**Background**
Cell culture laboratories and small vaccine producers grow adherent cells on the flat wall of a closed, sterile, single-use flask. They need an angled-neck culture flask of the 225 cm² class. It lies flat in a CO₂ incubator and under an inverted microscope, and stands on end for filling and pipetting.

**Goals**
- Clear, flat growth face of 225 cm², within 3%, no more than 3.5 mm above the stage.
- Working fill 45 to 67.5 mL. Lying flat with 350 mL, on a shelf 1° out of level, no liquid enters the neck.
- Volume marks for standing use, every 50 mL from 50 to at least 750 mL, true to 3% or 5 mL, whichever is larger.
- Gas exchange while closed, through a 0.2 µm sterile barrier with at least 40 mm² of open passage.
- Opens in no more than 2 turns and 1 N·m, with gloves.
- An 18 mm pipette passes the neck; a 14 mm one reaches every corner of the far end.
- Drops in the neck run back inside when the flask lies flat. It pours empty within 120° of upright.
- Stands empty or filled on a 5° slope.
- Four stacked flasks fit under a shelf 225 mm up.

**Constraints**
- At most 250 × 155 mm in plan and 160 g empty.
- The neck also takes our existing 33 mm plug cap: two-start thread, 32 mm outside, 3 mm pitch, mouth bore 26 to 27 mm.
- 4 to 60 °C, humid air, culture medium inside, 70% ethanol wipes outside, gamma sterilising. No residues that could harm cells.
- Holds a brimful of medium standing.
- Two million a year. It is a cheap disposable, so cost matters greatly.
- We are a labware maker with a toolroom, clean-room moulding, blow moulding, thermoforming, printing, joining and packing. Suppliers cover films, filters, elastomers, machined parts and irradiation.

---

**A growth face, and a neck above the liquid**

The growth face comes first. At 67.5 mL the medium is only 67.5/225 = 0.3 cm deep, so the ordinary fill never troubles the neck. The 350 mL fill does: it stands about 15.5 mm deep, and a 1° slope lifts it another 1.7 mm at the neck. The other load is a brimful flask on end, with roughly 220 mm of head, or 0.02 bar.

I set the outline at 137 × 196 mm. Inside, the floor is 129 mm wide and 179 mm long. Two shoulders at 30° take off 7.7 cm², which leaves 224 cm² wetted. Between the 0.6 mm floor fillets 220.5 cm² is truly flat. Square shoulders would give the area back, but they would hold liquid in two corners during pouring.

Depth follows from stacking sill and bore. The bore is about 26.3 mm across at its root. At 42 mm inside depth the sill would stand some 15.3 mm above the growth face and be reached at about 346 mL, which fails even on a level shelf. At 44.5 mm the sill is 17.8 mm up and is reached at about 403 mL. With 350 mL that leaves 2.3 mm, of which the slope takes 1.7 mm.

**Where to split the vessel**

Blow moulding would give a closed bottle in one shot, but not the even, optically flat floor that a microscope needs. I choose two injection-moulded pieces. A seam at mid-depth would run through the neck, and thread and sealing bore would both cross a weld. So the seam goes up to the lid: a deep tray carries the floor, the walls and a whole round neck, and a nearly flat lid closes it.

Both are clear medical polystyrene, which is stiff, transparent, stands gamma and takes plasma treatment for cell attachment. Walls are 1.6 mm. Treating a large face as a simply supported plate, a full head gives 0.45 × 0.002 × (131/1.6)² ≈ 6 MPa, which polystyrene carries for short use. The faces will bulge by a millimetre or so, and that matters to the volume marks.

Adhesive or solvent could leave residues near the cells, so the lid is welded ultrasonically. Its pointed ridge, 0.3 mm high and 0.4 mm wide, melts onto the tray's 1.6 mm land. The section is about 0.07 mm², so the melt spreads to 0.07/1.6 ≈ 0.04 mm. That is thin enough to do without a flash groove, which would be a wetted crevice. A skirt with 0.3 mm of play a side locates the lid.

The neck's crown stands 1.4 mm above the land. Cutting it flat would leave only 0.2 mm of its wall there, so the land arches over it and the lid has a matching saddle, with the ridge unbroken. The price is a weld on a curved stretch, with a mandrel in the bore to back it.

**How far the neck leans**

The bore needs 0.5° of draft and is widest at the mouth. On a level neck its floor would therefore fall toward the cap. I lean the neck 4° toward the lid, so the floor falls 3.5° inward. A steep ramp, 19.5° from vertical, carries drops from the sill to the growth face with no dam.

More lean costs floor. The tray lies tilted in its mould by the neck's angle, so that the bore's pin draws square to the opening, and the standing end must lean 0.5° more than that to release. At 8° the end would lean 8.5° and take another 3.2 mm of length, about 4 cm². The flat area would drop to about 216 cm², below the 3% limit.

The leaning end has a second cost: left bare, the flask would stand nearly 7° out of true. Two tapered ribs bring the end level with the lid's skirt.

**Breathing and sealing in one cap**

A plain cap left loose would breathe, but through an unfiltered gap. A filter window in the body would take wall area and get wet. I put the filter in the cap: a bought hydrophobic polyethylene membrane with 0.2 µm pores, 23.5 mm across. Two rings of slots between four spokes lie above it, with about 54 mm² open at their narrow inner ends. A plenum 0.3 mm high spreads the gas if a slot is blocked.

The cap is HDPE. It stands gamma better than polypropylene, and the polyethylene membrane can be heat sealed to it. A separate liner would be a fifth piece and would need a hole for the vent. Instead a thin lip, 0.9 × 4.6 mm, enters the bore. A bead 3.6 mm from its root is pressed 0.15 mm a side; so far from the root, the lip bends rather than forcing the neck. I estimate 2 N/mm on the bead and 3 to 4.5 MPa of hoop stress in the 1.4 mm neck. The rim then lands on a flat seat and ends the travel, with about 6.7 mm left between skirt and body.

The two-start thread advances 6 mm a turn and engages for 1.5 turns. Its lead angle is atan(6/(π × 32)) = 3.4°, so friction holds it. Seventy-six fine ribs give grip to a glove.

**Stacking without scratches**

A bead 1.5 mm high runs round the underside and drops inside a 1.2 mm rim on the lid below, with 0.6 mm of play at each side. The bead lands first, so the optical faces stay 1.5 mm apart. Gaps in rim and bead let air in, so the flasks do not stick by suction.

**Tools and assembly**

At two million a year tray, lid and cap are injection moulded.
- **Tray:** the core leaves by the open side. Side slides release the scales, the textured panel, the writing patch and the neck's upper half. The gate sits at the ramp's foot, where the bead is relieved by 0.3 mm so that the gate mark clears the shelf.
- **Lid:** the gate is in a framed panel near the neck, and the ejectors press near the edge, outside the main window.
- **Cap:** an inner core draws first, which gives the lip room to flex as the outer core unscrews past the bead.

Assembly runs in a clean room. The lid is placed and welded, then the inside is plasma treated through the neck. The membrane is heat sealed into the cap. A pressure-decay leak test follows, then the cap goes on at controlled torque, and the flask is bagged and irradiated.

**Check against the brief**

- Growth area: met, 220.5 cm² flat, 2% under nominal.
- Height above the stage: met, 1.6 + 1.5 = 3.1 mm.
- 350 mL lying on a 1° slope: not shown. By calculation still liquid has only about 0.6 mm left at the sill, which moulding tolerance or a meniscus on the treated ramp can use up, and a knock can splash some into the neck. A filling trial must settle it; if it fails, neck and lid must go higher, for which the stack has 23 mm to spare. The long 400 mL mark is the limit on a level shelf: only 3 mL remain, so at that fill the flask is carried upright.
- Marks: 50 to 850 mL, range met. Accuracy is to be tested, because the faces bulge under head.
- Vent: met, about 54 mm² behind 0.2 µm pores. The gas rate through the membrane is to be tested.
- Opening: 1.5 turns, met. Torque is estimated at 0.7 N·m, to be tested.
- Pipettes: met. The bore is never under 26 mm. A 14 mm pipette can swing nearly 22° and reach 80 mm off the axis; the farthest corner is about 70 mm off.
- Drops running back: the 3.5° fall is there; whether small drops cling is to be tested.
- Pouring: lid downward I expect it empty at about 100°, to be tested. Floor downward it misses, since the ramp holds liquid back until about 160°. That stays open: the buyer must be asked whether lid downward alone will do; otherwise the ramp must lie at 30° or less to the floor.
- Standing on 5°: met, tipping at about 9° empty by estimate, and brimful at about atan(19/97) = 11°.
- Four in a stack: met, 3 × 49.2 + 54.6 = 202 mm.
- Plan size: met, 226 × 137 mm.
- Mass: met, about 127 cm³ × 1.05 + 7 g for the cap = 140 g.
- Plug cap: thread and 26.8 mm bore met; the fit is to be tested.
- Brimful head: met by calculation for the faces, about 6 MPa against a short-term strength of roughly 40 MPa. The weld isn't in that sum: its bending stress must be worked out, and weld tightness is to be tested.
- Temperature, gamma, ethanol and residues: materials chosen to suit, to be tested. The stressed neck under ethanol wipes is the place to watch; if it crazes, the sealing bead's 0.15 mm press must be reduced.
- Cost: not costed; the price per flask, with moulds, membrane and irradiation, must be worked out before release.

design.py (build123d, millimetres) builds the pieces and their assembly, and ends with product, the parts list, where each made piece names the folder of its shop programs. Its other words: bodies: what moves as one, the first standing still; joins: how the copies of a body hold; joints: a tree, each at 0 in the pose drawn; holds_by: the pair that keeps a setting, or hand, or load; stops: copies that meet at the end of a range; order: each copy with the way it comes from, and how far; show: about six seconds of the product at work; comes_out: pulls right out; yearly: how many are made in a year; spec: the ratings, loads, sizes and flows of such a product.

FILE: design.py
"""Angled-neck cell culture flask, 225 cm², with vent cap."""
from math import cos, pi, radians, sin, tan

from build123d import *

# Tray and lid are built lying down: x across, y from the standing end to the neck, z up from the floor's outer face.
width, length = 137, 196  # over the lid
shoulder_y, shoulder_angle, corner_r = 167, 30, 9
depth = 44.5  # from the plasma-treated growth surface to the welded lid; lying flat, 400 mL stays just under the neck
end_angle = 4.5  # the standing end leans more than the other walls, because the mould opens square to the neck
ramp_y, ramp_angle, ramp_r = 187, 19.5, 3  # the ramp runs up into the neck's bore
wall, floor_r, draft_angle, rib_draft = 1.6, 0.6, 1, 5
slope, end_slope = tan(radians(draft_angle)), tan(radians(end_angle))

# Weld joint
skirt_t, skirt_h, collar_w, collar_draft = 1.2, 2.4, 40, 5
joint_gap, lead_in, lead_angle = 0.3, 0.5, 30  # the skirt and the neck's mouth have the same lead-in
director_h, director_w, director_flank = 0.3, 0.4, 30  # a pointed ridge on the lid; its melt stays on the tray's land
lead_l = lead_in / tan(radians(lead_angle))
tray_inset = skirt_t + joint_gap
joint_z = wall + depth  # the tray is widest here
skirt_z, lid_z = joint_z - skirt_h, joint_z + wall
end_y = tray_inset + joint_z * end_slope  # where the floor's outer face begins

# Stacking and standing
bead_inset, bead_w, bead_h = 2.7, 1.2, 1.5
rim_w, rim_h, rim_r, rim_extra = 2.1, 1.2, 0.5, 2.5  # the rim is wider over the neck, and at the standing end, where it meets the next flask's bead
gap_y, gap_l = 96, 8
keeper_x, keeper_y, keeper_l, keeper_w, keeper_h = 63.5, 101, 76, 1, 0.6
foot_x, foot_from, foot_lands = 52, 1, (0.6, 1.4)

# Neck: the maker's own closure, 33 mm nominal, measured along its axis from the wall
neck_z, neck_angle, neck_l, neck_d, neck_sunk, root_r = 32.7, 4, 28, 29.6, 5, 1
bore_d, bore_draft, lip = 26.8, 0.5, 0.2
thread_d, pitch, starts, turns, thread_from = 32, 3, 2, 1.5, 16
lead = starts * pitch
thread_to = thread_from + turns * lead
neck_plane = Plane((0, length - tray_inset, neck_z), x_dir=(-1, 0, 0), z_dir=(0, cos(radians(neck_angle)), sin(radians(neck_angle))))

# Scales and marks
step_ml, top_ml, long_ml = 50, 850, (400, 800)  # the ticks stand where the inside shape puts them
scale_z, tick_w, tick_l, hundred_l, long_l, mark_depth = 22.5, 0.5, 10, 13, 18, 0.12
panel_y, panel_z, panel_l, panel_w, panel_r = 135, 34.5, 51, 12, 1.5
patch_from, patch_l, patch_z, patch_w, patch_bevel = 7, 36, 23.5, 38, 65
gate_y, gate_d, gate_tip_d = 176, 3.5, 2.4  # the gate mark stands up to the rim's level, where the sprue is cut
pad_y, pad_d, pad_tip_d, relief_y = ramp_y - 1.5, 2.6, 2, 181  # the tray's gate, on the bead at the ramp's foot
frame_l, frame_w, frame_r, frame_line = 28.5, 13.5, 2, 0.4
ejector_d, ejector_pairs, ejector_odd = 3.5, ((63, 163), (29.5, 183), (62, 7), (12.5, 5.5)), (63.5, 85)

# Cap, measured from the edge of its skirt
cap_h, cap_d, cap_draft, cap_r = 21.2, 36.9, 1.2, 1.3
band_d, band_h, band_bevel = 37.8, 2, 0.3
ribs, rib_d, rib_h = 76, 1.1, 0.35
field_d, field_depth, pip_d, pip_tip_d = 26.6, 0.3, 2, 1.6
vent_radii, vent_w, vent_draft, spoke_w, spoke_angle = (6.3, 3.4), 1.5, 3, 2.2, 55
seat_z, seat_bevel, entry_d, entry_step = 18.8, 0.6, 33.4, 0.3
seal_h, seal_t, seal_tip, seal_root, seal_draft = 4.6, 0.9, 0.5, 0.3, 2  # a thin lip that plugs the bore
seal_at, seal_land, seal_press = 3.6, 0.3, 0.15  # only its bead presses, far from the root
plenum_d, plenum_h, membrane_d, membrane_t = 19, 0.3, 23.5, 0.2
cap_at = neck_l - seat_z  # along the neck, screwed home
cap_thread_from, cap_thread_to = thread_from - cap_at, seat_z - seat_bevel


def level(z, down=False):
    """A sketch plane at height z that faces up or down."""
    way = -1 if down else 1
    return Plane((0, 0, z), x_dir=(way, 0, 0), z_dir=(0, 0, way))


def turned(points, plane=Plane.XY):
    """A solid of revolution about the plane's normal; the (radius, height) points are closed to the axis."""
    with BuildPart() as solid:
        with BuildSketch(Plane.YZ):
            Polygon((0, points[0][1]), *points, (0, points[-1][1]), align=None)
        revolve(axis=Axis.Z)
    return plane * solid.part


def drafted(inset, z0, z1, angle=draft_angle, start=0, end=length):
    """A block of the flask's plan from start to end, inset from the lid's edge at z0 and narrowing toward z1."""
    top_x = width / 2 - (end - shoulder_y) / tan(radians(shoulder_angle))
    half = [(width / 2, start), (width / 2, shoulder_y), (top_x, end)]
    with BuildPart() as block:
        with BuildSketch(level(z0, down=z1 < z0)) as plan:
            Polygon(*half, *[(-x, y) for x, y in reversed(half)], align=None)
            fillet(plan.vertices(), corner_r)
            offset(amount=-inset)
        extrude(amount=abs(z1 - z0), taper=angle)
    return block.part


def sleeve(inset, z0, z1, at=joint_z):
    """A block that narrows upward and has that inset at the height at."""
    return drafted(inset - (at - z0) * slope, z0, z1)


def ridge(inset, w, z0, z1, angle, **ends):
    """A rib that runs round the plan, w wide at its root z0, with both flanks drafted."""
    lean = abs(z1 - z0) * tan(radians(angle))
    return drafted(inset, z0, z1, angle, **ends) - drafted(inset + w - lean, z1, z0, angle, **ends)


def tub(inside):
    """The outside of the tray or the room in it, both taller than the neck's crown; a ramp rises from the floor to the neck."""
    skin, top = wall if inside else 0, lid_z + wall
    end = Plane((0, end_y, 0), z_dir=(0, -1, -end_slope)).offset(-skin)
    ramp = Plane((0, ramp_y, 0), z_dir=(0, cos(radians(ramp_angle)), -sin(radians(ramp_angle)))).offset(-skin)
    with BuildPart() as body:
        add(drafted(tray_inset + skin - (top - joint_z) * slope, top, skin, start=-2 * corner_r))
        split(bisect_by=end, keep=Keep.BOTTOM)
        fillet(body.faces().filter_by(end).edges().sort_by(Axis.Z)[1:-1], corner_r - tray_inset - skin)
        split(bisect_by=ramp, keep=Keep.BOTTOM)
        fillet(body.faces().filter_by(ramp).edges().sort_by(Axis.Z)[1:], ramp_r - skin)
        if inside:
            fillet(body.faces().sort_by(Axis.Z)[0].edges(), floor_r)
    return body.part


def bore_r(down):
    """The radius of the neck's bore, that far down from the rim."""
    return bore_d / 2 - down * tan(radians(bore_draft))


def bore():
    """The neck's bore: round and on the neck's axis, so that it drains inward when the flask lies flat."""
    return turned([(bore_r(neck_l + neck_sunk), -neck_sunk), (bore_r(lead_l), neck_l - lead_l), (bore_d / 2 + lead_in, neck_l)], neck_plane)


def outer_face(start, along, out, z):
    """A sketch plane at height z on the tray's wall; start is a point of the lid's edge beside that wall."""
    origin = Vector(*start, z) - Vector(out) * (tray_inset + (joint_z - z) * slope)
    return Plane(origin, x_dir=along, z_dir=(*out, -slope))


def fill_height(ml):
    """Where that much liquid stands in the upright flask."""
    inset = tray_inset + wall
    corners = 2 * (1 - pi / 4) * (corner_r - inset) ** 2
    return inset + depth / 2 * end_slope + (1000 * ml / depth + corners) / (width - 2 * inset - depth * slope)


def make_tray():
    r, crest = neck_d / 2, thread_d / 2
    neck = turned([(r, -neck_sunk), (r, thread_from - (crest - r)), (crest, thread_from), (crest, thread_to),
                   (r, thread_to + (crest - r)), (r, neck_l - lip), (r - lip, neck_l)], neck_plane)
    with BuildPart() as tray:
        add(tub(inside=False))
        # The neck blends into the wall
        add(neck)
        fillet(tray.edges(Select.NEW), root_r)
        # Weld land: flat on the walls, and an arch over the neck's crown, which keeps its whole wall
        split(bisect_by=level(joint_z), keep=Keep.BOTTOM)
        add(neck)
        # Two ribs on the end wall stand level with the lid's skirt
        half = [(foot_lands[0] / 2, foot_from), (foot_lands[1] / 2, skirt_z - joint_gap)]
        with BuildSketch(Plane.XZ):
            with Locations((-foot_x, 0), (foot_x, 0)):
                Polygon(*half, *[(-x, z) for x, z in reversed(half)], align=None)
        extrude(amount=-end_y, taper=-rib_draft)
        # Room and bore
        add(tub(inside=True), mode=Mode.SUBTRACT)
        add(bore(), mode=Mode.SUBTRACT)
        # Stacking bead; it is relieved toward the gate's pad, so that the gate mark clears the shelf
        floor_inset = tray_inset + joint_z * slope
        add(ridge(bead_inset, bead_w, 0, -bead_h, rib_draft, start=end_y - floor_inset, end=ramp_y + floor_inset))
        fillet(tray.faces().sort_by(Axis.Z)[0].edges(), bead_w / 4)
        with Locations((0, pad_y, -bead_h / 2)):
            Cone(pad_tip_d / 2, pad_d / 2, bead_h)
        split(bisect_by=Plane((0, relief_y, -bead_h), z_dir=neck_plane.y_dir))
        # A break in the bead, in line with the rim's gap, lets air under the floor
        with BuildSketch(level(-bead_h)):
            with Locations((width / 2 - bead_inset, gap_y)):
                Rectangle(3 * bead_w, gap_l)
        extrude(amount=bead_h, taper=rib_draft, mode=Mode.SUBTRACT)
        # A scale on each side, and the textured panel on the left
        for side in (-1, 1):
            with BuildSketch(outer_face((side * width / 2, 0), (0, 1), (side, 0), scale_z)):
                for ml in range(step_ml, top_ml + 1, step_ml):
                    with Locations((fill_height(ml), hundred_l / 2)):
                        Rectangle(tick_w, long_l if ml in long_ml else tick_l if ml % 100 else hundred_l, align=(Align.CENTER, Align.MAX))
                if side < 0:
                    with Locations((panel_y, scale_z - panel_z)):
                        RectangleRounded(panel_l, panel_w, panel_r)
            extrude(amount=mark_depth, both=True, mode=Mode.SUBTRACT)
        # Frosted writing patch on the left shoulder, bevelled to release sideways; its grain, like the panel's, is a shallow recess
        a = radians(shoulder_angle)
        with BuildSketch(outer_face((-width / 2, shoulder_y), (cos(a), sin(a)), (-sin(a), cos(a)), patch_z).offset(-mark_depth)):
            with Locations((patch_from + patch_l / 2, 0)):
                Rectangle(patch_l, patch_w)
        extrude(amount=2 * mark_depth, taper=-patch_bevel, mode=Mode.SUBTRACT)
    return tray.part


def make_lid():
    top_z, collar_z, r, lean = lid_z + rim_h, neck_z - wall, neck_d / 2, tan(radians(neck_angle))
    with BuildPart() as collar:
        with BuildSketch(neck_plane.offset(-neck_sunk)):
            Trapezoid(collar_w + 2 * neck_d * tan(radians(collar_draft)), neck_d, 90 - collar_draft, align=(Align.CENTER, Align.MAX), rotation=180)
        extrude(amount=2 * neck_sunk)
        add(sleeve(0, collar_z, joint_z, at=skirt_z), mode=Mode.INTERSECT)
    with BuildPart() as lid:
        # Window, skirt with its lead-in, and half collar
        add(sleeve(0, skirt_z, top_z, at=skirt_z))
        add(drafted(skirt_t - lead_in - skirt_h * slope, skirt_z, joint_z, lead_angle), mode=Mode.SUBTRACT)
        add(collar.part)
        add(sleeve(skirt_t, collar_z, joint_z), mode=Mode.SUBTRACT)
        # The collar clears the neck and its root fillet
        notch = turned([(r + joint_gap + root_r, 0), (r + joint_gap, 2 * root_r), (r + joint_gap, neck_sunk)], neck_plane)
        add(notch.split(level(joint_z), Keep.BOTTOM), mode=Mode.SUBTRACT)
        # Energy director for the ultrasonic weld
        add(ridge(tray_inset + (wall - director_w) / 2, director_w, joint_z, joint_z - director_h, director_flank))
        # A saddle sits on the neck's crown, with the director unbroken through it, and runs out to both sides
        outer, inner, mid = r * lean, r * lean - wall - joint_gap, (joint_z - neck_z) * lean - wall / 2
        tip = director_w / 2 - director_h * tan(radians(director_flank))
        add(turned([(r - wall, inner - wall / 2), (r, inner), (r, mid - director_w / 2), (r - director_h, mid - tip),
                    (r - director_h, mid + tip), (r, mid + director_w / 2), (r, outer), (r + joint_gap, neck_sunk)], neck_plane),
            mode=Mode.SUBTRACT)
        # Stacking rim, its air gap, and a low rib that flanks the next flask's bead
        add(drafted(rim_w, top_z, lid_z, rib_draft, start=rim_extra, end=length - rim_extra), mode=Mode.SUBTRACT)
        fillet(lid.faces().sort_by(Axis.Z)[-1].edges(), rim_r)
        with BuildSketch(level(lid_z)):
            with Locations((width / 2, gap_y)):
                Rectangle(3 * rim_w, gap_l)
        extrude(amount=rim_h, taper=-rib_draft, mode=Mode.SUBTRACT)
        with BuildSketch(level(lid_z)):
            with Locations((keeper_x, keeper_y)):
                SlotOverall(keeper_l, keeper_w, rotation=90)
        extrude(amount=keeper_h, taper=rib_draft)
        # Framed panel with the gate in its middle
        with BuildSketch(level(lid_z)):
            with Locations((0, gate_y)):
                RectangleRounded(frame_l, frame_w, frame_r)
                RectangleRounded(frame_l - 2 * frame_line, frame_w - 2 * frame_line, frame_r - frame_line, mode=Mode.SUBTRACT)
        extrude(amount=mark_depth)
        with Locations((0, gate_y, lid_z + rim_h / 2)):
            Cone(gate_d / 2, gate_tip_d / 2, rim_h)
        # Ejector marks
        with BuildSketch(level(joint_z)):
            with Locations(ejector_odd, *[(side * x, y) for x, y in ejector_pairs for side in (-1, 1)]):
                Circle(ejector_d / 2)
        extrude(amount=mark_depth, mode=Mode.SUBTRACT)
    return lid.part


def cap_room():
    """The inside of the cap: thread, ring seat, sealing lip with its bead, membrane shoulder and plenum."""
    r, lip_r, bead_r = thread_d / 2, bore_r(seal_h), bore_r(seal_at) + seal_press
    bead_z, inner_r = seat_z - seal_at, lip_r - seal_t
    tip_r = inner_r + seal_h * tan(radians(seal_draft))
    return turned([(entry_d / 2, 0), (r + entry_step, cap_thread_from - entry_step), (r, cap_thread_from), (r, cap_thread_to),
                   (r - seat_bevel, seat_z), (lip_r + seal_root, seat_z), (lip_r, seat_z - lead_l),
                   (lip_r, bead_z + seal_land + lead_l), (bead_r, bead_z + seal_land), (bead_r, bead_z),
                   (tip_r + seal_tip, seat_z - seal_h), (tip_r, seat_z - seal_h), (inner_r, seat_z - seal_root), (inner_r - seal_root, seat_z),
                   (plenum_d / 2, seat_z), (plenum_d / 2 - plenum_h, seat_z + plenum_h)])


def make_cap():
    skirt_r, field_z, sunk = cap_d / 2, cap_h - field_depth, rib_d / 2 - rib_h
    top_r = skirt_r - (cap_h - band_h) * tan(radians(cap_draft))
    with BuildPart() as rib:
        with BuildLine(Plane.XZ) as path:
            FilletPolyline((skirt_r - sunk, band_h / 2), (top_r - sunk, cap_h - sunk), (field_d / 2 - sunk / 2, cap_h - sunk), radius=cap_r - sunk)
        with BuildSketch(Plane(path.line @ 0, z_dir=path.line % 0)):
            Circle(rib_d / 2)
        sweep()
    with BuildPart() as cap:
        add(turned([(band_d / 2, 0), (band_d / 2 - band_h * slope, band_h - band_bevel), (skirt_r, band_h), (top_r, cap_h)]))
        fillet(cap.faces().sort_by(Axis.Z)[-1].edges(), cap_r)
        # Grip ribs run up the skirt and over the edge, to a smooth field with the gate in its middle
        with PolarLocations(0, ribs):
            add(rib.part)
        add(turned([(field_d / 2 - field_depth, field_z), (field_d / 2 + field_depth, field_z + rib_d)]), mode=Mode.SUBTRACT)
        add(turned([(pip_d / 2, field_z), (pip_tip_d / 2, cap_h + rib_h)]))
        add(cap_room(), mode=Mode.SUBTRACT)
        # Vent: two rings of slots between four spokes
        with BuildSketch(level(field_z, down=True)):
            for r in vent_radii:
                Circle(r + vent_w / 2)
                Circle(r - vent_w / 2, mode=Mode.SUBTRACT)
            Rectangle(field_d, spoke_w, mode=Mode.SUBTRACT)
            Rectangle(spoke_w, field_d, mode=Mode.SUBTRACT)
        extrude(amount=field_z - seat_z - plenum_h, taper=vent_draft, mode=Mode.SUBTRACT)
    return cap.part


def make_membrane():
    with BuildPart() as membrane:
        Cylinder(membrane_d / 2, membrane_t, align=(Align.CENTER, Align.CENTER, Align.MAX))
    return membrane.part


standing = Location((0, lid_z + rim_h, 0), (90, 0, 0))
closed = standing * neck_plane.location * Location((0, 0, cap_at), (0, 0, spoke_angle))

if __name__ == "__main__":
    assembly = Compound(children=[
        standing * make_tray(),  # Tray-1
        standing * Pos(0, 0, director_h) * make_lid(),  # Lid-1
        closed * make_cap(),  # Cap-1
        closed * Pos(0, 0, seat_z) * make_membrane(),  # Membrane-1
    ])

# A helical two-start thread, interrupted on the neck at the mould's parting, is drawn as a plain band
thread = {"d": thread_d, "pitch": pitch, "starts": starts}
neck_thread = {**thread, "male": True, "from": list(neck_plane.offset(thread_to).origin), "to": list(neck_plane.offset(thread_from).origin)}
cap_thread = {**thread, "male": False, "from": [0, 0, cap_thread_from], "to": [0, 0, cap_thread_to]}
cap_axis, cap_grip = Plane(closed).z_dir, list((closed * Pos(cap_d / 2, 0, cap_h / 2)).position)
body_grip = [width / 2 - tray_inset, lid_z / 2, length / 2]
off = 360 * turns
weight, filled = 1.4, 2.1  # N, empty and with 67.5 mL

product = {
    "name": "Angled-neck cell culture flask, 225 cm², with vent cap",
    "yearly": 2000000,
    "pieces": {
        "Tray": {"folder": "tray", "material": "PS medical", "finish": "clear", "threads": [neck_thread]},
        "Lid": {"folder": "lid", "material": "PS medical", "finish": "clear"},
        "Cap": {"folder": "cap", "material": "HDPE", "finish": "#ff5a0a plastic", "threads": [cap_thread]},
        # Gas passes through the membrane's pores and liquid does not; it is drawn as a solid disc
        "Membrane": {"bought": f"hydrophobic polyethylene vent membrane, 0.2 µm pores, disc {membrane_d} x {membrane_t}",
                     "material": "HDPE", "finish": "white plastic", "grams": 0.04},
    },
    "bodies": {"flask": ["Tray-1", "Lid-1"], "cap": ["Cap-1", "Membrane-1"]},
    "joins": [["Lid-1", "Tray-1", "weld"],  # ultrasonic, all round; the lid is drawn on the unmelted ridge, and sinks home by its height
              ["Membrane-1", "Cap-1", "weld"]],  # heat sealed at its edge
    # The range ends where the thread lets go; the cap is then lifted clear along the neck, which has no joint
    "joints": [{"name": "cap", "type": "screw", "on": "flask", "moves": "cap", "at": list(closed.position), "axis": list(cap_axis),
                "pitch": lead, "range": [0, off], "comes_out": True, "holds_by": ["Cap-1", "Tray-1"]}],
    "stops": [{"joint": "cap", "at": 0, "between": ["Cap-1", "Tray-1"]}],
    # The cap is screwed on; plasma treatment and a leak test follow the weld, and gamma sterilising comes last
    "order": [{"put": ["Tray-1"]},
              {"put": ["Lid-1"], "from": [0, -1, 0], "travel": 30},
              {"group": "vent cap", "steps": [{"put": ["Cap-1"]}, {"put": ["Membrane-1"], "from": list(-cap_axis), "travel": 25}]},
              {"put": ["@vent cap"], "from": list(cap_axis), "travel": 25}],
    "show": [{"move": {"cap": off}, "seconds": 3}, {"move": {"cap": 0}, "seconds": 3}],
    "spec": {
        "size": [width, 55, 226], "grams": 140,
        "wetted": ["Tray-1", "Lid-1", "Cap-1", "Membrane-1"], "meets": ["water", "ethanol"], "range_c": [4, 60],  # culture medium inside, a 70% ethanol wipe outside only
        "loads": [{"in": "Tray-1", "bar": 0.02}],  # the head of a full flask
        # Acts that move the whole flask or the loose cap have no joint, so "mate" names what is moved or met
        "acts": [
            {"act": "lift", "mate": "flask", "grip": "Tray-1", "at": body_grip, "by": ["weight"],
             "curve": [[0, 0], [1, weight], [100, weight]], "source": "worked"},
            {"act": "screw cap open", "joint": "cap", "from": 0, "to": off, "grip": "Cap-1", "at": cap_grip, "hold": "Tray-1",
             "by": [["Cap-1", "Tray-1"]], "curve": [[0, 700], [10, 480], [160, 400], [180, 5], [off, 2]], "source": "worked"},
            {"act": "take the cap off along the neck", "mate": "vent cap", "grip": "Cap-1", "at": cap_grip, "hold": "Tray-1", "by": ["weight"],
             "curve": [[0, 0.07], [15, 0.07]], "source": "worked"},
            {"act": "pass a pipette to the end wall", "mate": "serological pipette", "hold": "Tray-1", "by": ["clearance in the neck"],
             "curve": [[0, 0], [218, 0]], "source": "worked"},
            {"act": "screw cap close", "joint": "cap", "from": off, "to": 0, "grip": "Cap-1", "at": cap_grip, "hold": "Tray-1",
             "by": [["Cap-1", "Tray-1"]], "curve": [[off, 2], [180, 5], [160, 420], [10, 500], [0, 1000]], "source": "worked"},
            {"act": "lay flat, lid upward", "mate": "bench", "grip": "Tray-1", "at": body_grip, "by": ["weight"],
             "curve": [[0, filled], [90, filled]], "source": "worked"},
            {"act": "stack, bead inside rim", "mate": "flask", "grip": "Tray-1", "at": body_grip, "by": ["weight"],
             "curve": [[0, filled], [rim_h, filled]], "source": "worked"},
            {"act": "pour, lid downward, with the cap off", "mate": "waste bottle", "grip": "Tray-1", "at": body_grip, "by": ["weight"],
             "curve": [[0, filled], [85, filled], [100, weight]], "source": "worked"},
        ],
    },
}
